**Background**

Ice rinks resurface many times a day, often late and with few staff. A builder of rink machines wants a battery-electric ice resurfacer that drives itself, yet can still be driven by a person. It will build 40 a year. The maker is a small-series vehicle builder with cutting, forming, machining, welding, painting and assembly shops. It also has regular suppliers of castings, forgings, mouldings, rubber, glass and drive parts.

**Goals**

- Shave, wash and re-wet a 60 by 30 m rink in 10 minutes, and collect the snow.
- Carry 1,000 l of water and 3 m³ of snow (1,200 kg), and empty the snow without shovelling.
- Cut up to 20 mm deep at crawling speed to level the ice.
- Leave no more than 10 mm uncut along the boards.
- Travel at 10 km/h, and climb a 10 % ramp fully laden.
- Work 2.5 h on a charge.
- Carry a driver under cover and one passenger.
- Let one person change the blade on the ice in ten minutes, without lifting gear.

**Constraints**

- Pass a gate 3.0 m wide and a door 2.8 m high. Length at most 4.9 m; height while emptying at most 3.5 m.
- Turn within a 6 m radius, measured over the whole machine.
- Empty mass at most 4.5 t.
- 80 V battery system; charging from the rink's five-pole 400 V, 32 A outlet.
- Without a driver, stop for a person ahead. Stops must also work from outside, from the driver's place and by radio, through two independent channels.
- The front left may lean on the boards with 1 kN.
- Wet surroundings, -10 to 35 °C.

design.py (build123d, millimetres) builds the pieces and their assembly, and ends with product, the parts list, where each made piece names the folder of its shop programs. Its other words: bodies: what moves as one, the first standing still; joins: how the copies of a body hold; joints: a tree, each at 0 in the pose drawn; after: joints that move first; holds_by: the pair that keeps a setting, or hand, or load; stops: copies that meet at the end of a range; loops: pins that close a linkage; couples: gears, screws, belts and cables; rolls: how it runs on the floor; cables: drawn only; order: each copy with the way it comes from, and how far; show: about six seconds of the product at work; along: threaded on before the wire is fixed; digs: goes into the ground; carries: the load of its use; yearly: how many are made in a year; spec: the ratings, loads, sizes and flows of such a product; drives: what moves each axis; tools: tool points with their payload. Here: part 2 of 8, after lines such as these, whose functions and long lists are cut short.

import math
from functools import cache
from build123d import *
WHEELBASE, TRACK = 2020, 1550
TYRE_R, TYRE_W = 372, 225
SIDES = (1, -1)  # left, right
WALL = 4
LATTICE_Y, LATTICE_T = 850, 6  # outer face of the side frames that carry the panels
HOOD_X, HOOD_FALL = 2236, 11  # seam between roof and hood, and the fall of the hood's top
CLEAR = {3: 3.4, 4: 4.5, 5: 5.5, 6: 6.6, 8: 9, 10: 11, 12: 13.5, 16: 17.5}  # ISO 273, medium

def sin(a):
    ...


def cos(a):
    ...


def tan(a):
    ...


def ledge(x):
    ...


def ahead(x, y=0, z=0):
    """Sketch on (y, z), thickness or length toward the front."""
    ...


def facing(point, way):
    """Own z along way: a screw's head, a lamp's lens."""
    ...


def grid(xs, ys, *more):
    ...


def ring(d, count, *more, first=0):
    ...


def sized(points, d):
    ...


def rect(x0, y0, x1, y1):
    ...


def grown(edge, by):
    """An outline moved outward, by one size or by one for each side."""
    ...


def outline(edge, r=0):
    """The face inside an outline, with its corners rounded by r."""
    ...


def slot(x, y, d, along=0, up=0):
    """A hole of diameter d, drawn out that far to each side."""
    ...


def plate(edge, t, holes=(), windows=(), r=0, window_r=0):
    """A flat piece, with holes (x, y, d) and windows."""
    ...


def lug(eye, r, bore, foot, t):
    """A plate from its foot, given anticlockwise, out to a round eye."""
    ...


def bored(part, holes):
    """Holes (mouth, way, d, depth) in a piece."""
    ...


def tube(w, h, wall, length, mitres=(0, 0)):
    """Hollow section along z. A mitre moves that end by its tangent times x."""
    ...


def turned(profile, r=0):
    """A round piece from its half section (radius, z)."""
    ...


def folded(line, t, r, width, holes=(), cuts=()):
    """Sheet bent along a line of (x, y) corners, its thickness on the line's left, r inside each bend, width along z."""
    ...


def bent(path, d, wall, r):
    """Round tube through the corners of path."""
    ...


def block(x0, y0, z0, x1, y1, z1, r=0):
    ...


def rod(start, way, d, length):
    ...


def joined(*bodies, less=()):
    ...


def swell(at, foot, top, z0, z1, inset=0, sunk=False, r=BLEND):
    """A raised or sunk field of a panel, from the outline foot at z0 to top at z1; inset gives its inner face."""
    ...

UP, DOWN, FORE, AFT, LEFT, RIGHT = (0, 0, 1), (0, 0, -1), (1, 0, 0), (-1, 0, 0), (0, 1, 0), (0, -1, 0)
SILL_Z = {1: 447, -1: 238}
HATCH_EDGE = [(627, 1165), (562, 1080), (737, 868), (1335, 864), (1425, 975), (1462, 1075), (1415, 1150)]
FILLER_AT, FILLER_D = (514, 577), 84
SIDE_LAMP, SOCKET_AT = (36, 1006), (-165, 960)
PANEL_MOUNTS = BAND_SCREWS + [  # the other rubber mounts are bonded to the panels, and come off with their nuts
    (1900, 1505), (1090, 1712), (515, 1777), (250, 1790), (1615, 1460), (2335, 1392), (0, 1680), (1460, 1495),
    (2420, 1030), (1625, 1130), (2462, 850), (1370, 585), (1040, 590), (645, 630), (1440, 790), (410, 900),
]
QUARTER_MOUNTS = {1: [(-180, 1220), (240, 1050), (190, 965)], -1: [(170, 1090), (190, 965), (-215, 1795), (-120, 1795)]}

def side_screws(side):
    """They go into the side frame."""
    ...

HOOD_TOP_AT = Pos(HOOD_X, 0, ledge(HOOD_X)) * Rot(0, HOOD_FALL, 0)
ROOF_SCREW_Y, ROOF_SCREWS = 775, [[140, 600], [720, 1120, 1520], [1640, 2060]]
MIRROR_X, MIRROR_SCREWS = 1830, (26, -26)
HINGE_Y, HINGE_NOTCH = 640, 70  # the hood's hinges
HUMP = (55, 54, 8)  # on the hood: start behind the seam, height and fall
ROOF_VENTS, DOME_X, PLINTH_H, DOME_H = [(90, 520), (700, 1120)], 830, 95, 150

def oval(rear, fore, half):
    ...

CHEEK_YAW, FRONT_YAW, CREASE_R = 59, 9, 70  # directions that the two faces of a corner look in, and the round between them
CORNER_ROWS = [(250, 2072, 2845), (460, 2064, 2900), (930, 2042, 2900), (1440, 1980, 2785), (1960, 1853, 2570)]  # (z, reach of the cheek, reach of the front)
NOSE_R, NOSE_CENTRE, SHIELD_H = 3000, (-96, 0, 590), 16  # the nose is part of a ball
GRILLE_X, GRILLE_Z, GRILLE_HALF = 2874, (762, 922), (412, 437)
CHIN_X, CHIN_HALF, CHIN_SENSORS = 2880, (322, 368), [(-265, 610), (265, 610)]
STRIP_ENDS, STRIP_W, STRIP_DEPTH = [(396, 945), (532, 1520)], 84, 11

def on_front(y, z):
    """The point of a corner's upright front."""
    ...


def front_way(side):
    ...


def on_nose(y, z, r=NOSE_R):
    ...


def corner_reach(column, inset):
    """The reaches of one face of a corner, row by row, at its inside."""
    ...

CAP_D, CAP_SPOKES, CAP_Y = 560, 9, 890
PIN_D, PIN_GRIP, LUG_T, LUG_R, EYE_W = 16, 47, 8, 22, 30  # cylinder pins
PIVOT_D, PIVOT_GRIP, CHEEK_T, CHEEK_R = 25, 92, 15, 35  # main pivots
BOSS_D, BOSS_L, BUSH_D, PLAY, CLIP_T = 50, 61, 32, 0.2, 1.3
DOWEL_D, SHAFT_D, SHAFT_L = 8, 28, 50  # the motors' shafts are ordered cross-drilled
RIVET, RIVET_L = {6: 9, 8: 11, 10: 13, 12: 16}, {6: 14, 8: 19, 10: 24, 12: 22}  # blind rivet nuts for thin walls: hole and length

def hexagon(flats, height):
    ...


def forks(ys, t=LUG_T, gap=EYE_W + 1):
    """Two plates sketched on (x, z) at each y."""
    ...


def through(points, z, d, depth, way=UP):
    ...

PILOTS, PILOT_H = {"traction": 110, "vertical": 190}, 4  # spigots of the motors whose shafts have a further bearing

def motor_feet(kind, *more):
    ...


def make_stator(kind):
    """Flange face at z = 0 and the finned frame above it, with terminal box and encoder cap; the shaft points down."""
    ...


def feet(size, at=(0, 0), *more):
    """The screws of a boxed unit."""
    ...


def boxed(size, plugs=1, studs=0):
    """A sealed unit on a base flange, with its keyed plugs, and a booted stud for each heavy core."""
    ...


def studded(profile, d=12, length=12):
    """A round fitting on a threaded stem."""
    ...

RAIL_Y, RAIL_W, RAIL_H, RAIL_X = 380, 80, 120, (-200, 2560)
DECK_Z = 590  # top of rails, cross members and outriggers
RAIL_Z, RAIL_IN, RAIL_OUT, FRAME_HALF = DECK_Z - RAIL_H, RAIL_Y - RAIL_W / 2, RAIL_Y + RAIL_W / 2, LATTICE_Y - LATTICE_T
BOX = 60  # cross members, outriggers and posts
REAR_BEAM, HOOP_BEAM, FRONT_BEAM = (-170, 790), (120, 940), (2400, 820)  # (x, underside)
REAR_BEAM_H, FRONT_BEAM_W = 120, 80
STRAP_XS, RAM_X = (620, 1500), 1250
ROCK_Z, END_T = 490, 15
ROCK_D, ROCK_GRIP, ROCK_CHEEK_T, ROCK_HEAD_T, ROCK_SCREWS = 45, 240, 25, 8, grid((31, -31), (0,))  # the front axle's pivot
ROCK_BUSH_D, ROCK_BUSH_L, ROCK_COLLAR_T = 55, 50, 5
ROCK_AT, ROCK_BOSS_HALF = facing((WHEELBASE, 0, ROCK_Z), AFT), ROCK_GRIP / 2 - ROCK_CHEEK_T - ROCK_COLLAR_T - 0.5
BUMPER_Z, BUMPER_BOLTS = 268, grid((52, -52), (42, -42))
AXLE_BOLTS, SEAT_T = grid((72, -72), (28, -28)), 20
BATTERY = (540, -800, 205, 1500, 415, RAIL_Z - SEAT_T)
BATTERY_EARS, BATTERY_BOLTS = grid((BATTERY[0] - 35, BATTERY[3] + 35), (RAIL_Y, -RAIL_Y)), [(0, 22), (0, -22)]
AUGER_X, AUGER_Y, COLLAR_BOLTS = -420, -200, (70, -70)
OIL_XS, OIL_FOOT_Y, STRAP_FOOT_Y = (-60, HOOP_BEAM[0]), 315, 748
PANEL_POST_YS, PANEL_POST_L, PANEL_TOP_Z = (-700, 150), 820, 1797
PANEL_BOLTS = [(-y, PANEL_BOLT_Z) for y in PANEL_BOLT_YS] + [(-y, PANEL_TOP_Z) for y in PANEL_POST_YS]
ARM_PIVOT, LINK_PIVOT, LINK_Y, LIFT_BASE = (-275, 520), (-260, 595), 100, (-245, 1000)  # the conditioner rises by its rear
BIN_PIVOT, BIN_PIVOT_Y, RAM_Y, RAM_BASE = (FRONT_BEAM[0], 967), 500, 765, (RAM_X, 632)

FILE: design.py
def make_panel_post():
    """The lower hole clears the tip of a screw of the relay box."""
    return bored(make_upright(PANEL_POST_L), [((-20, 0, z - HOOP_BEAM[1] - BOX), FORE, RIVET[8], 3) for z in (PANEL_TOP_Z, RELAY_AT[1])])


def make_hanger_gusset():
    x = RAIL_X[1]
    return plate([(x, RAIL_Z), (x - 140, RAIL_Z), (x - 140, RAIL_Z - 15), (x - 15, RAIL_Z - 170), (x, RAIL_Z - 170)], 10)


def make_front_beam():
    return tube(FRONT_BEAM_W, FRONT_BEAM_W, 6, 2 * FRAME_HALF)


def make_upright(length):
    return tube(40, 40, 3, length)


def make_rail_cap():
    return plate(rect(-55, -72, 55, 60), END_T, r=6)


def make_bumper_hanger():
    return plate([(-72, BUMPER_Z - 62), (72, BUMPER_Z - 62), (72, BUMPER_Z + 70), (52, DECK_Z), (-52, DECK_Z), (-72, BUMPER_Z + 70)], END_T, [(y, BUMPER_Z + z, 12) for y, z in BUMPER_BOLTS], r=6)


def make_axle_seat():
    return plate(rect(-95, -50, 95, 50), SEAT_T, sized(AXLE_BOLTS, 12), r=8)


def make_battery_seat():
    return plate(rect(-30, -45, 30, 45), SEAT_T, sized(BATTERY_BOLTS, 12), r=8)


def make_rock_cheek():
    cheek = lug((0, ROCK_Z), 48, ROCK_D, [(80, DECK_Z - BOX), (80, DECK_Z - 12), (-80, DECK_Z - 12), (-80, DECK_Z - BOX)], ROCK_CHEEK_T)
    return bored(cheek, through([(y, ROCK_Z) for y, _ in ROCK_SCREWS], 0, 8, ROCK_CHEEK_T))


def make_axle_pin():
    """Two screws through its head keep it still in the cheeks, so that only the bushes wear."""
    r, half = (ROCK_D - PLAY) / 2, ROCK_GRIP / 2
    body = turned([(0, -half - 2), (r - 2, -half - 2), (r, -half), (r, half), (38, half), (38, half + ROCK_HEAD_T), (0, half + ROCK_HEAD_T)])
    return bored(body, through(ROCK_SCREWS, half, CLEAR[8], ROCK_HEAD_T))


def make_axle_bush():
    """Its collar takes the axle's push and pull."""
    r, end = ROCK_BUSH_D / 2 + 0.02, ROCK_COLLAR_T - ROCK_BUSH_L
    return turned([(ROCK_D / 2, end), (r - 1, end), (r, end + 1), (r, 0), (35, 0), (35, ROCK_COLLAR_T), (ROCK_D / 2, ROCK_COLLAR_T)])


def make_arm_cheek():
    x = RAIL_X[0] - END_T
    return lug(ARM_PIVOT, CHEEK_R, PIVOT_D, [(x, RAIL_Z), (x, DECK_Z - 10)], CHEEK_T)


def make_link_cheek():
    x = REAR_BEAM[0] - BOX / 2
    return lug(LINK_PIVOT, CHEEK_R, PIVOT_D, [(x, DECK_Z - 50), (x, DECK_Z), (x + 48, DECK_Z), (x + 48, DECK_Z + 20)], CHEEK_T)


def make_lift_lug():
    x, z = REAR_BEAM[0], REAR_BEAM[1] + REAR_BEAM_H
    return lug(LIFT_BASE, LUG_R, PIN_D, [(x - 26, z), (x + 26, z), (x + 26, z + 30)], LUG_T)


def make_bin_cheek():
    x, z = FRONT_BEAM[0], FRONT_BEAM[1] + FRONT_BEAM_W
    return lug(BIN_PIVOT, CHEEK_R, PIVOT_D, [(x - 38, z), (x + 38, z)], CHEEK_T)


LUG_REACH, EARTH_AT = 42, (-95, 905)
PROPS, PROP = {"bin": (950, 765, 560), "hood": (1190, 1238, 380), "cab": (860, 1238, 240)}, (48, 44, 4)  # (x, z, length), stowed behind the hatch; width, depth, wall


def make_lug():
    """The usual lug of a cylinder, about its eye, with its foot below."""
    return lug((0, 0), LUG_R, PIN_D, [(-26, -LUG_REACH), (26, -LUG_REACH)], LUG_T)


def lugs(point, ys, turn=0):
    return [at * Pos(*point) * Rot(0, 0, turn) for at in forks(ys)]


def make_side_frame(side):
    """The lattice behind the side panels."""
    low = max(SILL_Z[side] + 22, 350)
    front = [(1535, low), (1565, 565), (1655, 710), (1805, 850), (1990, 905), (2185, 872), (2370, 760), (2490, 760), (2472, 930), (2345, 1535)]
    top = [(1900, 1550), (1625, 1630), (1090, 1755), (630, 1812), (-100, 1828)]
    rear = [(-215, 1309), (-258, 815)] if side > 0 else [(-250, 1828), (-238, 1083), (-250, 815)]
    arch = [(-85, 852), (105, 840), (282, 760), (405, 612), (480, low)]
    windows = [[(175, 1335), (1440, 1335), (1440, 1530), (1050, 1630), (175, 1680)], [(545, 1080), (725, 800), (1340, 800), (1470, 975), (1470, 1205), (600, 1205)], [(1680, 1200), (2335, 1200), (2290, 1350), (1680, 1410)]]
    fittings = [*sized([FILLER_AT, SIDE_LAMP, SOCKET_AT], 21), (*EARTH_AT, 6)] if side > 0 else sized(PROPS.values(), 8)
    return plate(front + top + rear + arch, LATTICE_T, sized(side_screws(side), 6) + sized(PANEL_MOUNTS + QUARTER_MOUNTS[side], CLEAR[8]) + fittings, windows, 10, 30)


def make_service_prop(kind):
    """A channel that is laid over a cylinder's rod, between barrel and eye, before anyone works under what it lifts; its knob then shuts it behind the rod."""
    (w, deep, t), length = PROP, PROPS[kind][2]
    holes = [((0, deep, length / 2), RIGHT, CLEAR[8], t), ((w / 2, 9, length / 2), AFT, CLEAR[8], t), ((-w / 2, 9, length / 2), FORE, 8, t)]
    return folded([(w / 2, 0), (w / 2, deep), (-w / 2, deep), (-w / 2, 0)], t, t, length, holes)


def prop_at(kind):
    x, z, length = PROPS[kind]
    return Location(Plane((x - length / 2, -FRAME_HALF, z), x_dir=DOWN, z_dir=FORE))


def make_prop_knob():
    with BuildPart() as part:
        add(studded([(8, 0), (8, 8), (20, 11), (20, 22), (0, 22)], 8, 50))
        with Locations((0, 0, 16)), PolarLocations(23, 6):
            Cylinder(7, 20, mode=Mode.SUBTRACT)
    return part.part


def make_earth_stud():
    return joined(rod((0, 0, -6), UP, 6, 28), hexagon(13, 5), Pos(0, 0, 9) * hexagon(10, 8))


def make_panel_mount(high):
    return studded([(15, 0), (15, high), (3, high), (3, high - 8), (0, high - 8)], 8, 16)


def make_buffer(t):
    return plate(rect(-25, -28, 25, 28), t, r=6)


# ================================================================ Axles and wheels
KINGPIN_Y, TUBE_D = 685, 100
GEAR_Y, COUNTER_X, MOTOR_X, GEAR_RATIOS = (-250, -90), 130, 220, (5.8, 5.5)
TIE_EYE, STEER_EYE, STEER_BASE, STEER_ARM_Z = (-175, -62), (-120, -30), (-115, 150), (-68, -52)  # from the kingpin, and from the axle's middle
STEER_ENDS = (STEER_BASE, (STEER_EYE[0], KINGPIN_Y + STEER_EYE[1]))
WHEEL_BOLTS, HUB_FACE, DISC_T = ring(205, 6), 35, 8
AXLE_AT = {"rear": Pos(0, 0, TYRE_R), "front": Pos(WHEELBASE, 0, TYRE_R)}
TRACTION_AT = facing((MOTOR_X, GEAR_Y[1], 0), LEFT)


def wheel_at(axle, side):
    return AXLE_AT[axle] * facing((0, side * TRACK / 2, 0), (0, side, 0))


def axle_housing(reach, *more, less=()):
    """Tube and gear case, with the face, register and tapped holes of the motor."""
    y0, y1 = GEAR_Y
    case = [rod((x, y0, 0), LEFT, d, y1 - y0) for x, d in ((0, 250), (MOTOR_X, 270))] + [block(0, y0, -105, MOTOR_X, y1, 105)]
    room = [rod((x, y0 + 10, 0), LEFT, d, y1 - y0 - 30) for x, d in ((0, 230), (COUNTER_X, 164), (MOTOR_X, 60))]
    bores = [rod((0, -reach - 200, 0), LEFT, 70, 2 * reach + 400), rod((MOTOR_X, y1 - 30, 0), LEFT, 40.1, 30), rod((COUNTER_X, y0 + 4, 0), LEFT, 25.1, y1 - y0 - 8), rod((MOTOR_X, y1, 0), RIGHT, PILOTS["traction"], PILOT_H + 1)]
    taps = [rod((MOTOR_X + x, y1, z), RIGHT, 10, 17) for x, z in motor_feet("traction")]
    bearings = [rod((0, y, 0), LEFT, 72, 20) for y in (y0 - 40, y1 + 20)]
    body = joined(rod((0, -reach, 0), LEFT, TUBE_D, 2 * reach), *case, *more, less=[*room, *bores, *taps, *less])
    return joined(body, *bearings, less=[rod((0, -reach, 0), LEFT, 40.1, 2 * reach)])


def make_rear_axle():
    """With its pads, the cases of its oil-immersed brakes, and the hub carriers."""
    top = RAIL_Z - SEAT_T - TYRE_R
    pads = [Pos(0, s * RAIL_Y, top - 20) * plate(rect(-95, -50, 95, 50), 20, sized(AXLE_BOLTS, CLEAR[12]), r=8) for s in SIDES] + [block(-35, s * (RAIL_Y - 50), 20, 35, s * (RAIL_Y + 50), top - 10) for s in SIDES]
    ends = [rod((0, s * y, 0), (0, s, 0), d, length) for s in SIDES for y, d, length in ((540, 210, 100), (640, 140, 145))]
    return axle_housing(640, *pads, *ends, less=[rod((0, s * 720, 0), (0, s, 0), 110, 70) for s in SIDES])


def steering_fork(edge):
    """The upper ear over a steering eye."""
    return Pos(0, 0, STEER_ARM_Z[1] + EYE_W + 1) * edge


def head_room(eye):
    """The pin's head lies sunk in the lower ear, clear of the tie rod."""
    return rod((*eye, STEER_ARM_Z[0]), UP, 24, STEER_ARM_Z[1] - STEER_ARM_Z[0] - LUG_T)


def make_front_axle():
    """With its long rocking boss and the forks of the kingpins and of the steering cylinder."""
    up, (z0, z1), half = ROCK_Z - TYRE_R, STEER_ARM_Z, ROCK_BOSS_HALF
    boss = [rod((-half, 0, up), FORE, 84, 2 * half), block(-45, -36, 20, 45, 36, up)]
    ears = [Pos(0, s * KINGPIN_Y, z) * Rot(0, 0, -90 * s) * lug((0, 0), 28, 30.1, [(85, -30), (85, 30)], 30) for s in SIDES for z in (42, -72)]
    brakes = [rod((0, s * 570, 0), (0, s, 0), 112, 45) for s in SIDES]
    ear = lambda t: lug(STEER_BASE, LUG_R, PIN_D, [(-20, STEER_BASE[1] - 50), (-20, STEER_BASE[1] + 50)], t)
    arm = [Pos(0, 0, z0) * ear(z1 - z0), steering_fork(ear(LUG_T)), block(-36, STEER_BASE[1] - 50, z0, -15, STEER_BASE[1] + 50, -20)]
    return axle_housing(610, *boss, *ears, *brakes, *arm, less=[rod((-half, 0, up), FORE, ROCK_BUSH_D, 2 * half), head_room(STEER_BASE)])


def make_knuckle(side):
    """About its kingpins, with the steering arm; the left one has a fork for the cylinder."""
    z0, z1 = STEER_ARM_Z
    arm = [(-45, 62), (-75, 62), (-138, -12), (-190, -44), (-198, -68), (-180, -85), (-105, -48), (-45, 32)]
    holes = [(TIE_EYE[0], side * TIE_EYE[1], PIN_D)] + [(*STEER_EYE, PIN_D)] * (side > 0)
    ears = [Pos(0, 0, z) * Rot(0, 0, 90 * side) * lug((0, 0), 32, 1, [(64, -32), (64, 32)], 28) for z in (72.2, -100.2)]
    pins = [rod((0, 0, s * 43), (0, 0, s), 30, 57) for s in SIDES] + [block(-30, side * 32, s * 55, 30, side * 63, s * 80) for s in SIDES]
    fork = [steering_fork(lug(STEER_EYE, 18, PIN_D, [(-50, 34), (-50, 70), (-75, 70)], LUG_T))] * (side > 0)
    return joined(rod((0, side * 31, 0), (0, side, 0), 140, 69), Pos(0, 0, z0) * plate([(x, side * y) for x, y in arm], z1 - z0, holes), *ears, *pins, *fork,
                  less=[rod((0, side * 35, 0), (0, side, 0), 110, 70), rod((0, side * 25, 0), (0, side, 0), 72, 20), *[head_room(STEER_EYE)] * (side > 0)])


def make_tie_rod():
    half, top = KINGPIN_Y + TIE_EYE[1], EYE_W / 2 + STEER_ARM_Z[1] - STEER_ARM_Z[0] + 0.7
    stud = turned([(0, -EYE_W / 2), (20, -EYE_W / 2), (20, EYE_W / 2), (PIN_D / 2 - 0.05, EYE_W / 2), (PIN_D / 2 - 0.05, top), (11, top), (11, top + 4), (0, top + 4)])
    return joined(rod((0, 14 - half, 0), LEFT, 25, 2 * half - 28), *[Pos(0, s * half) * stud for s in SIDES])


def make_differential():
    """Crown wheel, cage and both half shafts; the teeth are not drawn."""
    reach, sockets = KINGPIN_Y - 23, [Pos(0, s * KINGPIN_Y) * Solid.make_sphere(30.3) for s in SIDES]
    return joined(rod((0, -reach, 0), LEFT, 40, 2 * reach), rod((0, -230, 0), LEFT, 220, 35), rod((0, -239.5, 0), LEFT, 100, 129), less=sockets)


def make_countershaft():
    return joined(rod((0, -245.5, 0), LEFT, 25, 151), rod((0, -232, 0), LEFT, 38, 45), rod((0, -187, 0), LEFT, 150, 35))


def make_input_pinion():
    bore = SHAFT_D - 0.04  # shrunk on the motor's shaft
    return turned([(0, -98), (14, -98), (14, -58), (20, -58), (20, -2), (bore / 2, -2), (bore / 2, -SHAFT_L - 2), (0, -SHAFT_L - 2)])


HUB_NOSE = CAP_Y - TRACK / 2 + 20 - WALL


def make_hub():
    """With the ball of its constant-velocity joint on the kingpin's line."""
    ball = KINGPIN_Y - TRACK / 2
    profile = [(0, ball - 30), [(30, ball)], (18, ball + 24), (18, -55.2), (34.95, -55.2), (34.95, 10.5), (60, 10.5), (60, 15), (125, 15), (125, HUB_FACE), (80, HUB_FACE), (80, 47), (30, 60), (30, HUB_NOSE), (0, HUB_NOSE)]
    return bored(turned(profile), through(WHEEL_BOLTS, HUB_FACE, 16, 20, DOWN) + through([(0, 0)], HUB_NOSE, 10, 24, DOWN))


def make_hub_bearing():
    return turned([(35, 0), (55, 0), (55, 19), (50, 19), (47, 24), (35, 24)])


def make_rim():
    barrel = [(215, -96), (215, -92), (203, -88), (203, 88), (215, 92), (215, 96), (198, 92), (198, 70), (140, HUB_FACE + DISC_T), (80.5, HUB_FACE + DISC_T), (80.5, HUB_FACE), (142, HUB_FACE), (198, 61), (198, -92)]
    return bored(turned(barrel), through(WHEEL_BOLTS, HUB_FACE, CLEAR[16], DISC_T))


def make_tyre():
    """Three ribs between notched shoulders, and six rows of spikes."""
    r, half = TYRE_R - 1, TYRE_W / 2
    grooves = [p for z in (-54, -18, 18, 54) for p in ((r, z - 4), (r - 9, z - 3), (r - 9, z + 3), (r, z + 4))]
    side = lambda s: [(216, s * 92), [(290, s * half)], (r - 22, s * (half - 10)), [(r - 7, s * (half - 16))], (r, s * (half - 30))]
    with BuildPart() as part:
        add(turned([(203, -88), *side(-1), *grooves, *side(1)[::-1], (203, 88), (203, 74), [(290, half - 14)], (r - 24, 76), (r - 24, -76), [(290, 14 - half)], (203, -74)]))
        with Locations((0, 0, 86), (0, 0, -86)), PolarLocations(r, 36, 5):
            Box(20, 9, 46, mode=Mode.SUBTRACT)
        for row, z in enumerate((-70, -36, -8, 8, 36, 70)):
            with Locations((0, 0, z)), PolarLocations(r - 1, 9, 10 * row):
                Box(4, 4, 4)
    return part.part


def make_cap_knob():
    return studded([(34, 0), (34, 10), [(26, 22)], (12, 26), (0, 26)], 10, 20)


# ================================================================ Bumper and guide roller
BUMPER_LINE, BUMPER_T, BUMPER_H = [(2530, 795), (2660, 795), (2760, 720), (2800, 430)], 6, (208, 328)
ROLLER_AT, ROLLER_Z, BUMPER_RIB_Y = (2570, 840), 238.5, 260
SCANNER, SCANNER_X, SCANNER_Z, SCANNER_PLATE_T = (100, 100, 42), 2699, BUMPER_Z + 8, 8  # behind the bumper
SCANNER_AT = facing((SCANNER_X, 0, SCANNER_Z - SCANNER_PLATE_T), DOWN) * Rot(0, 0, 90)


def make_bumper():
    line = [(x, -y) for x, y in BUMPER_LINE] + BUMPER_LINE[::-1]
    relief = ahead(2700) * plate([(-370, -1), (370, -1), (340, 18), (-340, 18)], 200)
    return folded(line, BUMPER_T, 10, BUMPER_H[1] - BUMPER_H[0], cuts=[relief])


def make_bumper_rib():
    x, low, high = BUMPER_LINE[3][0], BUMPER_H[0] + 22, BUMPER_H[1] - 4
    return plate([(x, low), (x + 16, low), (x + 24, high - 20), (x + 16, high), (x, high)], BUMPER_T)


def make_bumper_flange():
    return plate(rect(-72, -60, 72, 60), 10, sized(BUMPER_BOLTS, CLEAR[12]), r=8)


def make_bumper_strut():
    return tube(BOX, BOX, 5, BUMPER_LINE[3][0] - BUMPER_T - RAIL_X[1] - END_T - 10)


def make_bumper_stay():
    """It takes the guide roller's push to the strut."""
    return tube(40, 40, 3, BUMPER_LINE[0][1] - BUMPER_T - RAIL_Y - BOX / 2)


def make_bumper_tie():
    return tube(40, 40, 3, 2 * RAIL_Y - BOX)


def make_scanner_plate():
    return plate(rect(-75, -55, 75, 55), SCANNER_PLATE_T, feet(SCANNER, (0, 0), 6), r=8)


def make_safety_scanner():
    """It hangs head down and looks out under the bumper, 200 above the ice, ahead and to both sides."""
    h = SCANNER[2]
    return joined(boxed(SCANNER, 0), turned([(0, h), (36, h), (42, h + 32), (42, h + 38), (0, h + 38)]))


def make_roller_lug():
    return lug(ROLLER_AT, 38, BOSS_D, [(2534, BUMPER_LINE[0][1]), (2645, BUMPER_LINE[0][1])], 15)


def make_guide_roller():
    return turned([(PIVOT_D / 2, -61), (40, -61), (45, -50), (100, -50), (110, -125), (128, -125), (135, -118), (135, -43), (128, -36), (40, -36), (40, -31), (PIVOT_D / 2, -31)])


# ================================================================ Battery, water tank, hydraulics
TANK_PLAN, TANK_H, TANK_WALL, TANK_R, PORT_D = [(155, 0), (155, 600), (400, 600), (400, 715), (1620, 715), (1620, 460), (2355, 460), (2355, 0)], 400, 8, 30, 50
CRADLE_T, TAIL_L, TAIL_DROP, BOSS_FACE, PORT_THREAD, PORT_BORE = 3, 70, 32, 4, 41.9, 32  # ISO 228, G1 1/4
TANK_Z = DECK_Z + CRADLE_T
OUTLET_X, OUTLET_Y, MANIFOLD = 545, 230, (110, 56, 84)
TANK_PORTS = [((OUTLET_X, s * OUTLET_Y, 0), UP) for s in SIDES]  # in the floors
TANK_VENTS = [((280, s * 250, TANK_H), DOWN) for s in SIDES]
TANK_GAUGE = [((280, -120, TANK_H), DOWN)]
MANIFOLD_AT = facing((STRAP_XS[0] - BOX / 2, 0, DECK_Z - BOX / 2), AFT)


def make_battery():
    x0, y0, z0, x1, y1, z1 = BATTERY
    ears = [Pos(x, y, z1 - 10) * plate(rect(-40, -45, 40, 45), 10, sized(BATTERY_BOLTS, CLEAR[12])) for x, y in BATTERY_EARS]
    return joined(Pos(0, 0, z0) * plate(rect(x0, y0, x1, y1), z1 - z0, r=12), *ears, block(x0 - 40, -260, z1 - 110, x0 + 5, -140, z1 - 40, 5))


def tank_body(side, inset):
    edge = grown([(x, side * y) for x, y in TANK_PLAN], -inset)
    with BuildPart() as part:
        with BuildSketch(Plane.XY.offset(inset)) as sketch:
            add(outline(edge))
            for k, corner in enumerate(edge):
                fillet(sketch.vertices().sort_by_distance(corner)[0], 45 + inset if k in (2, 5) else 45 - inset)
        extrude(amount=TANK_H - 2 * inset)
        fillet(part.edges().group_by(Axis.Z)[0] + part.edges().group_by(Axis.Z)[-1], TANK_R - inset)
    return part.part


def tank_holes(side):
    return [(mouth, way, PORT_D, TANK_WALL + 1) for mouth, way in TANK_PORTS + TANK_VENTS + TANK_GAUGE if side * mouth[1] > 0]


def make_water_tank(side):
    # The 1,000 litres lie in two mouldings, which two like hoses fill and empty together
    return bored(joined(tank_body(side, 0), less=[tank_body(side, TANK_WALL)]), tank_holes(side))


def on_tank(ports):
    return [Pos(0, 0, TANK_Z) * facing(mouth, tuple(-v for v in way)) * Pos(0, 0, BOSS_FACE) for mouth, way in ports]


def make_tank_boss():
    """Spin-welded into the tank's wall."""
    return turned([(PORT_THREAD / 2, -16), (PORT_D / 2 - 0.4, -16), (PORT_D / 2 - 0.05, -BOSS_FACE), (33, -BOSS_FACE), (33, 0), (PORT_THREAD / 2, 0)])


def make_hose_tail():
    """A swivel elbow for a 38 mm hose, which leaves along x."""
    barbed = facing((0, 0, TAIL_DROP), FORE) * turned([(0, 0), (19, 0), (19, TAIL_L - 12), (20, TAIL_L - 12), (18.5, TAIL_L), (0, TAIL_L)])
    body = studded([(22, 0), (22, TAIL_DROP + 22), (0, TAIL_DROP + 22)], PORT_THREAD, 14)
    return joined(body, barbed, hexagon(50, 8), less=[rod((0, 0, -14), UP, PORT_BORE + 2, TAIL_DROP + 32), rod((0, 0, TAIL_DROP), FORE, PORT_BORE, TAIL_L)])


def hose_tails():
    """Both point at the manifold."""
    return [at * Rot(0, 0, 90 * s) for at, s in zip(on_tank(TANK_PORTS), SIDES)]


def make_water_manifold():
    """It joins both tanks, the pump and the filler, whose ports are not drawn, with the drain's spout below."""
    return joined(boxed(MANIFOLD, 0), rod((0, 0, 68), LEFT, 25, 70))


def make_level_sensor():
    return joined(studded([(22, 0), (22, 30), (0, 30)], PORT_THREAD, 14), hexagon(50, 8), rod((0, 0, 0), DOWN, 12, TANK_H - 15))


def make_breather():
    """Should the filling valve stick, the two pass 100 l/min at under 2 kPa."""
    body = studded([(24, 0), (24, 30), (30, 30), (30, 38), (0, 40)], PORT_THREAD, 14)
    return joined(body, less=[rod((0, 0, -14), UP, PORT_BORE, 46), rod((-26, 0, 17), FORE, 20, 52), rod((0, -26, 17), LEFT, 20, 52)])


def make_tank_cradle():
    """The floor under one tank; the straps' bolts pass its tabs."""
    y, foot = TANK_PLAN[3][1], STRAP_FOOT_Y + 22
    tabs = [p for x in STRAP_XS for p in ((x - 30, y), (x - 30, foot), (x + 30, foot), (x + 30, y))]
    return plate([(TANK_PLAN[0][0], 1), *TANK_PLAN[1:4], *tabs, *TANK_PLAN[4:7], (TANK_PLAN[7][0], 1)], CRADLE_T, grid(STRAP_XS, (STRAP_FOOT_Y,), CLEAR[8]), [slot(OUTLET_X, OUTLET_Y - 22, 80, up=22)], r=5)


def make_tank_strap():
    y, foot = TANK_PLAN[3][1] + 0.5, STRAP_FOOT_Y + 22
    line = [(-foot, 0), (-y, 0), (-y, TANK_H), (y, TANK_H), (y, 0), (foot, 0)]
    return folded(line, 3, 3, 50, [((s * STRAP_FOOT_Y, 0, 25), LEFT, CLEAR[8], 3) for s in SIDES])


OIL_BOX, OIL_H, OIL_T, LID_T = (-130, -290, 144, 290), 320, 6, 12  # 50 litres
PUMP_AT, FILTER_AT, ACCUMULATOR_AT, SUCTION_AT, OIL_DRAIN_AT = (-25, -150), (-60, 30), (-15, 210), (-105, 115), (-110, 250)
CHARGING_AT, CHARGING_VALVE = (35, 75), (50, 90, 70)
HAND_PUMP_Y, HAND_PUMP = -300, (90, 70, 60)  # on the tail's end, where it is worked from the ice
OIL_TOP = DECK_Z + OIL_T + OIL_H + LID_T
SHELF_T, SHELF_Y, BLOCK, BLOCK_AT = 10, 520, (198, 140, 90), (-22, 520)
BLOCK_BOLTS = [(-57, 0), (57, 0)]
VALVES = grid((-76, -38, 0, 38, 76), (-40, 40))  # relief, reducing; steering, hood; lift, cab; bin, brush swing; brush motor, plunger
WORK_ZS, PRESSURE, DRAIN_Z = (76, 46.5), (21, 61), 20  # ports A and B; (y, z) of the pressure galleries; the tank galleries
CAVITY = [(19.05, 13), (17.5, 19), (15.875, 33.5), (14.3, 48), (12.7, 58)]  # (diameter, depth): SAE 08 four-way cavity, 3/4-16 UNF and three reamed lands
FEED_D, RESERVE_X, WORK_X = 7, -57, 19  # from a pressure gallery to a cavity; the ports on top of the two galleries of the right row
HIGH_BAR, LOW_BAR = 160, 40
DOSING_VALVE, WASH_VALVE, PUMP_BOX = (90, 70, 110), (60, 36, 70), (110, 110, 120)
DOSING_AT, WASH_VALVE_AT, WATER_PUMP_AT = (-30, -455), (-30, -385), (-30, -570)


def make_oil_tank_floor():
    return plate(grown(rect(OIL_BOX[0], -330, OIL_BOX[2], 330), 5), OIL_T, [*grid(OIL_XS, (OIL_FOOT_Y, -OIL_FOOT_Y), CLEAR[8]), (*OIL_DRAIN_AT, 14)], r=6)


def make_oil_tank_wall():
    """Two of these make the four walls."""
    x, y = (OIL_BOX[2] - OIL_BOX[0]) / 2, OIL_BOX[3]
    return folded([(3 - x, -y), (x, -y), (x, y)], 3, 4, OIL_H)


def make_oil_tank_lid():
    holes = [(*PUMP_AT, 90), *[(PUMP_AT[0] + x, PUMP_AT[1] + y, 10) for x, y in motor_feet("pump")], (*FILTER_AT, 20), (*ACCUMULATOR_AT, 12), (*SUCTION_AT, 20), *feet(CHARGING_VALVE, CHARGING_AT, 6)]
    return plate(grown(rect(*OIL_BOX), 5), LID_T, holes, r=6)


def make_power_unit():
    """The motor stands on the lid, and its gear pump hangs in the oil."""
    return joined(make_stator("pump"), turned([(0, -170), (20, -170), (20, -140), (42, -140), (42, 0), (SHAFT_D / 2 + 1, 0), (SHAFT_D / 2 + 1, 5), (0, 5)]), rod((0, 0, 0), UP, 100, 200))


def make_return_filter():
    return studded([(45, 0), (45, 60), (50, 60), (50, 80), (20, 92), (0, 92)], 20)


ACCUMULATOR_H = 225


def make_accumulator():
    return studded([(20, 0), (20, 25), [(58, 52)], (73, 95), (73, 130), [(56, 177)], (16, 201), (16, ACCUMULATOR_H), (0, ACCUMULATOR_H)])


def make_suction_pipe():
    """For the hand pump."""
    return joined(studded([(9, 0), (9, 30), (0, 30)], 20), hexagon(27, 9), rod((0, 0, 0), DOWN, 14, 300))


def make_hand_pump():
    """With the socket for its lever, and the knob that chooses between lifting the conditioner and freeing the parking brake."""
    return joined(boxed(HAND_PUMP, 0), rod((15, 0, 50), UP, 22, 45), rod((-10, 0, 95), FORE, 26, 95), rod((-28, 0, 50), UP, 26, 28))


def make_shelf(holes):
    return plate(rect(-130, -160, 80, 120), SHELF_T, holes, r=10)


def make_valve_shelf():
    return make_shelf([(BLOCK_AT[0] + x, y, 10) for x, y in BLOCK_BOLTS])


def water_feet():
    return feet(DOSING_VALVE, DOSING_AT) + feet(WASH_VALVE, WASH_VALVE_AT) + feet(PUMP_BOX, WATER_PUMP_AT)


def make_water_shelf():
    return make_shelf([(x, -y - SHELF_Y, 6) for x, y in water_feet()])


def side_port(k, z):
    x, y = VALVES[k]
    return (x, math.copysign(BLOCK[1] / 2, y), z), (0, -math.copysign(1, y), 0)


def end_port(end, y, z):
    return (end * BLOCK[0] / 2, y, z), (-end, 0, 0)


def top_port(x):
    return (x, -PRESSURE[0], BLOCK[2]), DOWN


PLUGGED = [side_port(0, DRAIN_Z), end_port(1, 40, DRAIN_Z), *[end_port(end, *PRESSURE) for end in SIDES], *[end_port(-1, y, DRAIN_Z) for y in (40, -40)]]
FEEDS = [side_port(k, PRESSURE[1]) for k in range(len(VALVES))]


def valve_block_holes():
    """Two rows of four-way cavities, from the top: port A, pressure, port B, tank. A plugged drilling joins each to its pressure gallery.
    The right row has two galleries: the accumulator feeds the rear one (relief valve, steering, and the cab by its top port), and what the charging valve
    has to spare the front one (lift, bin, brush motor, and the reducing valve by its top port). The left row has the reduced pressure.
    A drilling under the first pair joins the tank galleries. All ports are M14 x 1.5 (ISO 9974)."""
    w, d, h = BLOCK
    work = [side_port(k, z) for k in range(2, len(VALVES)) for z in WORK_ZS] + [side_port(1, WORK_ZS[1])]
    links, tops, reserve = [side_port(k, DRAIN_Z) for k in (0, 1)], [top_port(RESERVE_X), top_port(WORK_X)], end_port(-1, -PRESSURE[0], PRESSURE[1])
    galleries = [end_port(end, s * y, z) for end in SIDES for s in SIDES for y, z in (PRESSURE, (40, DRAIN_Z))]
    holes = through(BLOCK_BOLTS, h, CLEAR[10], h + 0.5, DOWN) + [hole for step in [*CAVITY, (9, h - DRAIN_Z)] for hole in through(VALVES, h, *step, DOWN)]
    holes += [(*port, 14, 16) for port in work + links + tops + galleries] + [(*port, 6, 30) for port in work] + [(*port, FEED_D, d / 2 - PRESSURE[0]) for port in FEEDS]
    holes += [(*port, 9, d / 2 + 1) for port in links] + [(*port, 9, h - PRESSURE[1]) for port in tops]
    return holes + [(*port, 12.5, w / 2 + 1 + (port == reserve) * VALVES[2][0]) for port in galleries]


def make_valve_block():
    w, d, h = BLOCK
    return bored(block(-w / 2, -d / 2, 0, w / 2, d / 2, h), valve_block_holes())


def make_cartridge(coil):
    """Its stepped stem has a seal on each land of the cavity; on top a coil or a setting screw."""
    (thread, _), *steps = CAVITY
    lands = [p for (_, above), (d, depth) in zip(steps, steps[1:]) for p in ((d / 2 - 0.05, 7 - above), (d / 2 - 0.05, -above - 6), (5, -above - 6), (5, 7 - depth))][:-2]
    top = [(12, 10), (18, 10), (18, 62), (9, 62), (9, 72), (0, 72)] if coil else [(12, 36), (5, 36), (5, 52), (0, 52)]
    return joined(turned([(0, lands[-1][1]), *lands[:0:-1], (lands[0][0], -10), (thread / 2, -10), (thread / 2, 0), (12, 0), *top]), hexagon(27, 9))


def make_expander():
    return turned([(0, -10), (FEED_D / 2 - 0.3, -10), (FEED_D / 2 + 0.02, -9), (FEED_D / 2 + 0.02, 0), (0, 0)])


def on_block(ports):
    return [Pos(*BLOCK_AT, DECK_Z + SHELF_T) * facing(mouth, tuple(-v for v in way)) for mouth, way in ports]


def make_plug():
    return joined(studded([(9.5, 0), (9.5, 5), (0, 5)], 14, 12), less=[Pos(0, 0, -2) * hexagon(6, 7)])


# ================================================================ Electrics on their panel, in (-y, z)
PANEL_T, CHARGER_AT = 8, (-70, 1620)
PANEL_AT = ahead(HOOP_BEAM[0] - BOX / 2) * Rot(0, 180, 0)
LARGE_UNIT, SMALL_UNIT, FLAT_UNIT, SOUNDER, RELAY_BOX = (190, 230, 100), (116, 160, 90), (190, 130, 55), (70, 70, 50), (200, 140, 60)
TRACTION_INVERTERS, SMALL_INVERTERS = [(430, 1135), (675, 1135)], [(390, 1360), (550, 1360), (710, 1360), (390, 1545)]
CONVERTER_AT, CONTACTOR_AT, CONTROLLER_AT, COMPUTER_AT, RELAY_AT, SOUNDER_AT = (195, 1360), (630, 1545), (430, 1705), (675, 1705), (-40, 1340), (195, 1200)
POWER_BOX, RADIO_AT = (276, 160, 110), (-40, 1776)
CONTROLLER_INPUTS = grid(range(-75, 76, 25), (35,))  # M12 sockets: stop loop in and out, scanner, distance sensors, water level, filling and drain valves, oil pressure
BOARD, BOARD_HOLES, BOARD_T, STANDOFF_H = (170, 90), grid((-80, 0, 80), (-40, 40)), 1.6, 10
TERMINAL_XS = (-68, -41, -14, 12, 26, 40, 54, 68)  # supply, controller, contactor coil, stop loop, head lamps, tail lamps, sounder, wash pump


def unit_feet():
    places = [(LARGE_UNIT, [*TRACTION_INVERTERS, CHARGER_AT]), (SMALL_UNIT, [*SMALL_INVERTERS, CONVERTER_AT]), (POWER_BOX, [CONTACTOR_AT]), (FLAT_UNIT, [CONTROLLER_AT, COMPUTER_AT]), (RELAY_BOX, [RELAY_AT]), (SOUNDER, [SOUNDER_AT])]
    return [p for size, ats in places for at in ats for p in feet(size, at)]


def make_electrics_panel():
    holes = sized(PANEL_BOLTS, CLEAR[8]) + sized(unit_feet() + feet(SOUNDER, RADIO_AT), 6) + [(RELAY_AT[0] + x, RELAY_AT[1] + y, 3) for x, y in BOARD_HOLES]
    return plate([(-200, 948), (798, 948), (798, 1815), (310, 1815), (310, 1450), (60, 1450), (60, 1815), (-200, 1815)], PANEL_T, holes, r=10)


def make_controller():
    return joined(boxed(FLAT_UNIT, 4), *[rod((x, y, FLAT_UNIT[2]), UP, 14, 14) for x, y in CONTROLLER_INPUTS])


def make_relay_board():
    return plate(rect(-BOARD[0] / 2, -BOARD[1] / 2, BOARD[0] / 2, BOARD[1] / 2), BOARD_T, sized(BOARD_HOLES, 3.2))


def make_board_pillar():
    return joined(hexagon(5.5, STANDOFF_H), rod((0, 0, 0), DOWN, 3, 5), less=[rod((0, 0, STANDOFF_H), DOWN, 3, 7)])


def make_relay_cover():
    """Open toward the panel, with a slot for the looms."""
    w, d, h = RELAY_BOX
    return joined(boxed(RELAY_BOX, 0), less=[block(4 - w / 2, 4 - d / 2, -1, w / 2 - 4, d / 2 - 4, h - 3), block(-75, -d / 2 - 1, 10, 75, 5 - d / 2, 32)])


# ================================================================ Snow bin, 3 cubic metres
BIN_X, BIN_HALF, BIN_Z, BIN_T = (160, 2650), 720, 1055, 3
RUNNER_X, RUNNER_H, LINER_T = (100, 2560), 50, 5
BIN_RIB, BIN_RIB_XS = 40, (430, 890, 1350, 1800, 2200, 2520)
BIN_MOUTH, GATE_GAP, GATE_HALF = [(2225, 1680), (2500, 1420), (BIN_X[1], 1110)], 6, BIN_HALF + 9
BIN_SILL = ((2450, BIN_Z + BIN_T), (BIN_X[1], BIN_MOUTH[2][1] - 5))
LINER_SCREWS = grid((300, 1000, 1700, 2380), (BIN_PIVOT_Y, -BIN_PIVOT_Y))
SIDE_RAIL_X, SIDE_RAIL_Z, SIDE_RAIL = (200, 1830), 1440, 70
TOP_RAIL_X, TOP_RAIL_H, BROW_X, BROW_Z = (100, 2225), 40, 2180, 1852
RAM_ENDS = (RAM_BASE, (1350, SIDE_RAIL_Z - SIDE_RAIL / 2 - LUG_REACH))
HOOD_HINGE, HOOD_ARM_T, HINGE_LUG_T = (HOOD_X, 1950), 20, 12
HOOD_RAM_ENDS = ((1790, SIDE_RAIL_Z + SIDE_RAIL / 2 + LUG_REACH), (2330, 1640))
SPOUT_Z, SPOUT_HALF, SPOUT_RISE = (1505, 1700), 85, 150


def make_bin_floor():
    return plate(rect(BIN_X[0], BIN_T - BIN_HALF, BIN_X[1], BIN_HALF - BIN_T), BIN_T, sized(LINER_SCREWS, RIVET[8]))


def make_bin_liner():
    return plate(rect(BIN_X[0] + 15, 15 - BIN_HALF, BIN_SILL[0][0] - 10, BIN_HALF - 15), LINER_T, sized(LINER_SCREWS, 13), r=10)


def make_bin_sill():
    """A ramp, welded tight all round: 140 litres of wash water stay behind it, and run off with the snow when the bin tips."""
    return plate(rect(0, BIN_T - BIN_HALF, round(math.dist(*BIN_SILL)) - 1, BIN_HALF - BIN_T), BIN_T)

def make_bin_side():
    return plate([(BIN_X[0] - 8, BIN_Z - BIN_RIB - 5), (BIN_X[1], BIN_Z - BIN_RIB - 5), *BIN_MOUTH[::-1], (TOP_RAIL_X[1], ledge(TOP_RAIL_X[1]) - 2), (BIN_X[0] - 8, ledge(BIN_X[0]) - 2)], BIN_T)


def make_bin_back():
    window = rect(AUGER_Y - 110, SPOUT_Z[0] + SPOUT_RISE - 20, AUGER_Y + 110, SPOUT_Z[1] + SPOUT_RISE + 70)
    return plate(rect(BIN_T - BIN_HALF, BIN_Z + BIN_T, BIN_HALF - BIN_T, ledge(BIN_X[0]) - 4), BIN_T, windows=[window], window_r=15)


def make_bin_runner():
    return bored(tube(BOX, RUNNER_H, 5, RUNNER_X[1] - RUNNER_X[0]), [((0, RUNNER_H / 2, x - RUNNER_X[0]), RIGHT, RIVET[8], 5) for x, y in LINER_SCREWS if y > 0])


def make_bin_rib():
    return tube(BIN_RIB, BIN_RIB, 3, 2 * BIN_PIVOT_Y - BOX)


def make_outer_bin_rib():
    """It hangs the floor's load into the side wall, which the cylinder lifts."""
    return tube(BIN_RIB, BIN_RIB, 3, BIN_HALF - BIN_T - BIN_PIVOT_Y - BOX / 2)


def make_bin_eye():
    z = BIN_Z - RUNNER_H
    return lug(BIN_PIVOT, 45, BOSS_D, [(BIN_PIVOT[0] + 55, z), (BIN_PIVOT[0] - 110, z)], 20)


def make_bin_side_rail():
    return tube(SIDE_RAIL, SIDE_RAIL, 4, SIDE_RAIL_X[1] - SIDE_RAIL_X[0])


def make_bin_top_rail(side):
    """With rivet nuts for the roof and the mirror."""
    xs = [x for row in ROOF_SCREWS for x in row] + [MIRROR_X + x for x in MIRROR_SCREWS]
    y = side * (ROOF_SCREW_Y - BIN_HALF - SIDE_RAIL / 2)
    return bored(tube(SIDE_RAIL, TOP_RAIL_H, 4, TOP_RAIL_X[1] - TOP_RAIL_X[0]), [((y, TOP_RAIL_H / 2, x - TOP_RAIL_X[0]), RIGHT, RIVET[8], 4) for x in xs])


def make_bin_brow():
    return tube(BOX, BOX, 5, 2 * (BIN_HALF - BIN_T))


def make_hood_hinge_lug():
    z = BROW_Z + BOX / 2
    return lug(HOOD_HINGE, 20, PIN_D, [(BROW_X - 6, z), (BROW_X + 28, z)], HINGE_LUG_T)


def make_mirror(side):
    """On its stalk, leaning back; its foot stands on the roof's ledge."""
    stalk = bent([(0, 0, 6), (0, 0, 36), (10, side * 132, 36), (-60, side * 140, 270)], 18, 0, 22)
    head = Pos(-125, side * 140, 225) * Rot(0, -15, side * -14) * block(-34, -92, -175, 34, 92, 175, 26)
    return joined(plate(rect(-38, -14, 38, 14), 8, grid(MIRROR_SCREWS, (0,), CLEAR[8]), r=6), stalk, head, rod((-103, side * 140, 255), (1, 0, 0.26), 44, 62))


def make_antenna():
    return swell(Location(), oval(97, 200, 97), oval(55, 90, 55), PLINTH_H, DOME_H)


# ================================================================ The hood's frame and lamps
HOOD_TUBE, HOOD_TUBE_AT, HOOD_TUBE_HALF = 50, (2300, 1760), 790
RIB_T, RIB_OFF, HOOD_BAR, HOOD_BARS = 10, 120, 40, [(2770, 600), (2706, 1300)]  # the side ribs stand square to the corners' fronts
GRILLE_T, GRILLE_BACK_T, GRILLE_SCREWS = 2, 8, grid((-345, 345), (780, 904))


def on_hood_top(x, z):
    p = (HOOD_TOP_AT * Pos(x, 0, z)).position
    return (p.X, p.Z)


def make_hood_tube():
    return tube(HOOD_TUBE, HOOD_TUBE, 4, 2 * HOOD_TUBE_HALF)


def make_hood_arm():
    """It reaches up through the hood's top to the hinge, and is bonded under the hinge's cover."""
    x, z = HOOD_TUBE_AT[0], HOOD_TUBE_AT[1] + HOOD_TUBE / 2
    roof = lambda at: on_hood_top(at, HUMP[1] - (at + HUMP[0]) * tan(HUMP[2]) - WALL / cos(HUMP[2]))
    return lug(HOOD_HINGE, 20, PIN_D, [(x - 38, z + 60), (x - 20, z), (x + 60, z), roof(180), roof(HINGE_NOTCH - 6)], HOOD_ARM_T)


def make_hood_ram_lug():
    x, z = HOOD_TUBE_AT[0], HOOD_TUBE_AT[1] - HOOD_TUBE / 2
    return lug(HOOD_RAM_ENDS[1], LUG_R, PIN_D, [(x + 40, z), (x - 24, z)], LUG_T)


def make_hood_side_rib():
    edge = [(reach, row[0]) for reach, row in zip(corner_reach(2, WALL), CORNER_ROWS)]
    tube_face = (HOOD_TUBE_AT[0] + HOOD_TUBE / 2 + (RIB_OFF + RIB_T) * sin(FRONT_YAW)) / cos(FRONT_YAW)
    upper = tuple(Vector(edge[2]) + (Vector(edge[3]) - Vector(edge[2])) * 0.8)[:2]
    return plate([(edge[1][0], 480), edge[2], upper, (2690, 1540), (2500, 1778), (tube_face, 1778), (tube_face, 1742), (2460, 1700), (2690, 1370), (2780, 930), (2780, 480)], RIB_T)


def gate_line(off):
    """That far outside the bin's mouth, from the brow down to the floor."""
    mouth = [(BIN_MOUTH[0][0], BROW_Z + 8), *BIN_MOUTH, (BIN_X[1], BIN_Z - 12)]
    return grown([*mouth, (BIN_X[0], BIN_Z - 12), (BIN_X[0], BROW_Z + 8)], [off] * 4 + [0] * 3)[:5]


def make_bin_gate():
    # It shuts the bin's mouth, and swings up with the hood
    return folded(gate_line(GATE_GAP), 3, 4, 2 * GATE_HALF)


def make_gate_seal():
    """8 thick in the gate's gap of 6, along the floor and up both walls."""
    return folded(gate_line(GATE_GAP - 8), 8, 2, 2 * GATE_HALF, cuts=[block(BIN_X[0], BIN_Z + 13, 25, BIN_X[1] + 20, 2000, 2 * GATE_HALF - 25)])


def make_gate_stay():
    _, a, b, c, _ = (Vector(p) for p in gate_line(GATE_GAP + 3))
    (x, z), (bar_x, bar_z) = HOOD_TUBE_AT, HOOD_BARS[1]
    under_tube, behind_bar = z - HOOD_TUBE / 2, bar_x - HOOD_BAR / 2
    face = [tuple(p)[:2] for p in (a + (b - a) * 0.15, b, b + (c - b) * 0.85)]
    return plate([*face, (behind_bar, bar_z - 100), (behind_bar, bar_z + 14), (2560, 1440), (x + 30, under_tube - 45), (x + 16, under_tube), (x - 16, under_tube)], 8)


def make_hood_bar(x):
    return tube(HOOD_BAR, HOOD_BAR, 3, 2 * bar_half(x), (-FRONT_YAW, FRONT_YAW))


def bar_half(x):
    return (RIB_OFF + x * sin(FRONT_YAW)) / cos(FRONT_YAW)


def make_hood_centre_rib():
    """Bonded to the chin, the nose's shield and the hood's top."""
    shield = [tuple(on_nose(0, z, NOSE_R + SHIELD_H - WALL))[::2] for z in (1110, 1450, 1770)]
    back, face = GRILLE_X - GRILLE_T - GRILLE_BACK_T, HOOD_TUBE_AT[0] + HOOD_TUBE / 2
    top = [on_hood_top(x, 38 - 23 * (x + 60) / 520) for x in (340, 100)]
    low, mid = (x + HOOD_BAR / 2 for x, _ in HOOD_BARS)
    edge = [(CHIN_X - WALL, 480), (CHIN_X - WALL, 745), (back, 745), (back, 925), (back - 22, 1060), shield[0], [shield[1]], shield[2], *top, (face, 1778), (face, 1742), (2520, 1700), (mid, 1335), (mid, 1265), (low, 900), (low, 480)]
    return plate(edge, 12)


STIFFENER_T, NOSE_RIBS, CORNER_RIB_ZS = 8, [(960, 250, 0), (1700, 330, SHIELD_H)], (800, 1500)  # (z, half width, height of the skin)


def make_nose_rib(z, half, raised):
    """Level, from the centre rib outward; the nose is bonded to its edge."""
    bow = [tuple(on_nose(y, z + STIFFENER_T / 2, NOSE_R + raised - WALL))[:2] for y in (6, half / 2, half)]
    return plate([bow[0], [bow[1]], bow[2], (bow[2][0] - 20, half), (bow[0][0] - 65, 6)], STIFFENER_T)


def make_corner_rib(z):
    """Level, from the side rib round to the cheek, which is bonded to its edge."""
    k = max(k for k, row in enumerate(CORNER_ROWS) if row[0] < z)
    share = (z + STIFFENER_T / 2 - CORNER_ROWS[k][0]) / (CORNER_ROWS[k + 1][0] - CORNER_ROWS[k][0])
    cheek, front = (reach[k] + (reach[k + 1] - reach[k]) * share for reach in (corner_reach(1, WALL), corner_reach(2, WALL)))
    on_cheek = lambda y, off=0: ((cheek - off - y * sin(CHEEK_YAW)) / cos(CHEEK_YAW), y)
    on_rib = lambda back: tuple(Vector(front - back, RIB_OFF + RIB_T).rotate(Axis.Z, FRONT_YAW))[:2]
    return plate([on_rib(30), on_cheek(745), on_cheek(830), on_cheek(805, 22), on_cheek(720, 50), on_rib(105)], STIFFENER_T)


def both_hands(z):
    return [Pos(0, 0, z) * Rot(turn, 0, 0) * Pos(0, 0, -STIFFENER_T / 2) for turn in (0, 180)]


def make_chin_rib():
    back = GRILLE_X - GRILLE_T - GRILLE_BACK_T
    return plate([(HOOD_BARS[0][0] + HOOD_BAR / 2, 520), (CHIN_X - WALL, 520), (CHIN_X - WALL, 745), (back, 745), (back, 900), (back - 30, 900), (HOOD_BARS[0][0] + HOOD_BAR / 2, 640)], RIB_T)


def make_grille_back():
    return plate(rect(-362, 766, 362, 918), GRILLE_BACK_T, sized(GRILLE_SCREWS, 6), r=6)


def make_grille():
    (z0, z1), (low, high) = GRILLE_Z, GRILLE_HALF
    holes = [(s * (140 + 30 * k + 15 * (row % 2) + 3 * row), z0 + 22 + 19.5 * row, 17) for s in SIDES for row in range(7) for k in range(6 - row % 2)]
    return plate([(-low, z0), (low, z0), (high, z1), (-high, z1)], GRILLE_T, holes + sized(GRILLE_SCREWS, CLEAR[6]) + [(0, (z0 + z1) / 2, 34)], r=4)


def make_round_lamp(d):
    return studded([(d / 2, 0), (d / 2, 7), (d / 2 - 7, 9), [(d / 4, 14)], (0, 16)], 20, 18)


def lamp_at(side, point):
    return facing(on_front(side * point[0], point[1]), front_way(side))


def make_light_strip():
    """Seven lenses in a row."""
    with BuildPart() as part:
        add(plate(rect(-285, -STRIP_W / 2 + 6, 290, STRIP_W / 2 - 6), 10, r=10))
        with Locations((-20, 0, 10)), GridLocations(70, 1, 7, 1):
            Cone(25, 17, 7, align=(Align.CENTER, Align.CENTER, Align.MIN))
    return part.part


def make_distance_sensor():
    return turned([(0, -22), (11, -22), (11, 0), (15, 0), (14, 3), (0, 3)])


def make_stop_button():
    return studded([(30, 0), (30, 4), (14, 4), (14, 22), (21, 24), (21, 33), (12, 38), (0, 38)], 22, 18)


def make_key_switch():
    return joined(studded([(15, 0), (14, 10), (0, 10)], 22, 18), block(-11, -2, 9, 11, 2, 36))


def make_filler():
    return turned([(8, -18), (10, -18), (10, 0), (39, 0), (39, 58), (26, 58), (26, 25), (8, 20)])


def make_side_lamp():
    return studded([(27, 0), (27, 34), (20, 42), (0, 44)], 20, 18)


def make_charging_socket():
    return studded([(37, 0), (37, 30), (30, 34), (0, 34)], 20, 18)


def make_tail_lamp():
    return studded([(36, 0), (36, 14), [(22, 24)], (0, 27)], 12, 22)


def make_hatch():
    return plate(grown(HATCH_EDGE, -5), WALL, [(*HATCH_KNOB, CLEAR[8])], r=22)


def make_knob():
    return studded([(9, 0), (9, 8), (16, 12), (16, 20), (0, 22)], 8, 14)


HATCH_KNOB, HATCH_HINGE, HATCH_HINGE_XS = (640, 1090), (8 - LATTICE_Y, 844), (850, 1220)


def make_swan_neck_foot():
    """A concealed friction hinge along z; x is up, y outward."""
    return joined(block(-30, 4, -24, -12, 8, 24), *[Pos(0, 0, z) * plate([(-30, 8), (-30, 4), (-8, -7), (7, -7), (7, 8)], 10) for z in (-24, 14)], rod((0, 0, -20), UP, 8, 40))


def make_swan_neck():
    return joined(Pos(0, 0, -13.9) * plate([(60, 8), (28, 8), (28, 0), [(21.5, -18)], (5, -27.5), (5, 5), (-5, 5), (-5, -33), [(23, -24)], (33, 4), (60, 4)], 27.8, [(0, 0, 8)]))


def make_hinge_half(fixed):
    """A friction hinge along z: the fixed leaf has the riveted pin and the stop."""
    hand = 1 if fixed else -1
    leaf = [block(9, 3 * hand, -40, 40, 8 * hand, 40), block(0, 3 * hand, -40 * hand, 10, 8 * hand, -0.2 * hand), rod((0, 0, -0.2 * hand), (0, 0, -hand), 15.6, 39.8)]
    pin = [rod((0, 0, -1), UP, 8, 42), rod((0, 0, 40.1), UP, 13, 3), block(-22, -4, -40, -5, 3, -0.2)]
    holes = [rod((LEAF_HOLE[0], -9, s * LEAF_HOLE[1]), LEFT, CLEAR[6], 18) for s in SIDES]
    return joined(*leaf, *pin, less=holes) if fixed else joined(*leaf, less=[rod((0, 0, 0), UP, 8, 41), *holes])


LEAF_HOLE, LEAF_T = (30, 25), 5


# ================================================================ Conditioner
HOUSING_HALF, HOUSING_T, END_PLATE_T = 1160, 4, 10
HOUSING_X, HOUSING_Z = (-480, -1190), (70, 335)
BACKBONE_X, BACKBONE = -780, (80, 40)
ARM_END, LINK_END, ARM_LUG = (BACKBONE_X, 430), (BACKBONE_X, 590), (250, 40 + LUG_REACH)
FLOAT = 8  # the top link's pin slides so far each way: the conditioner lies flat on its runners however far the tyres give
CROSS_AT, CROSS_TUBE, CROSS_FLIGHT, CROSS_PITCH, FLIGHT_T = (-720, 140), 88.9, 80, 200, 4
CROSS_HALF, PADDLE_W = 1100, 200
BEARING_BOLTS, BEARING_T, BEARING_H, JOURNAL_D, SET_SCREW_Z = (58.5, -58.5), 13, 40, 29.96, 35  # UCFL 206
CROSS_MOTOR, CHAIN_Y, SPROCKETS = (-965, 425), -1202, (17, 34)  # 08B chain
COVER_Y, COVER_T, COVER_SCREWS = -1232, 3, [(-1130, 150), (-1040, 290), (-420, 130)]
COVER_EDGE = [(-1234, 28), (-1072, 470), (-1000, 522), (-905, 522), (-155, 115), (-155, 30)]
RUNNER_T, RUNNER_SCREWS = 15, [(-1205, 38), (-900, 38), (-560, 38), (-260, 38)]
EDGE_X, BED_ANGLE, BEVEL, BLADE = -830, 37, 27, (46, 2300, 4)  # the blade, 3 kg, lies bevel down
BED, BEAM_AXIS, CLAMP_S, LIP_S = (30, 235, 12), (195, -56), (18, 138), 79  # along and square to the bed
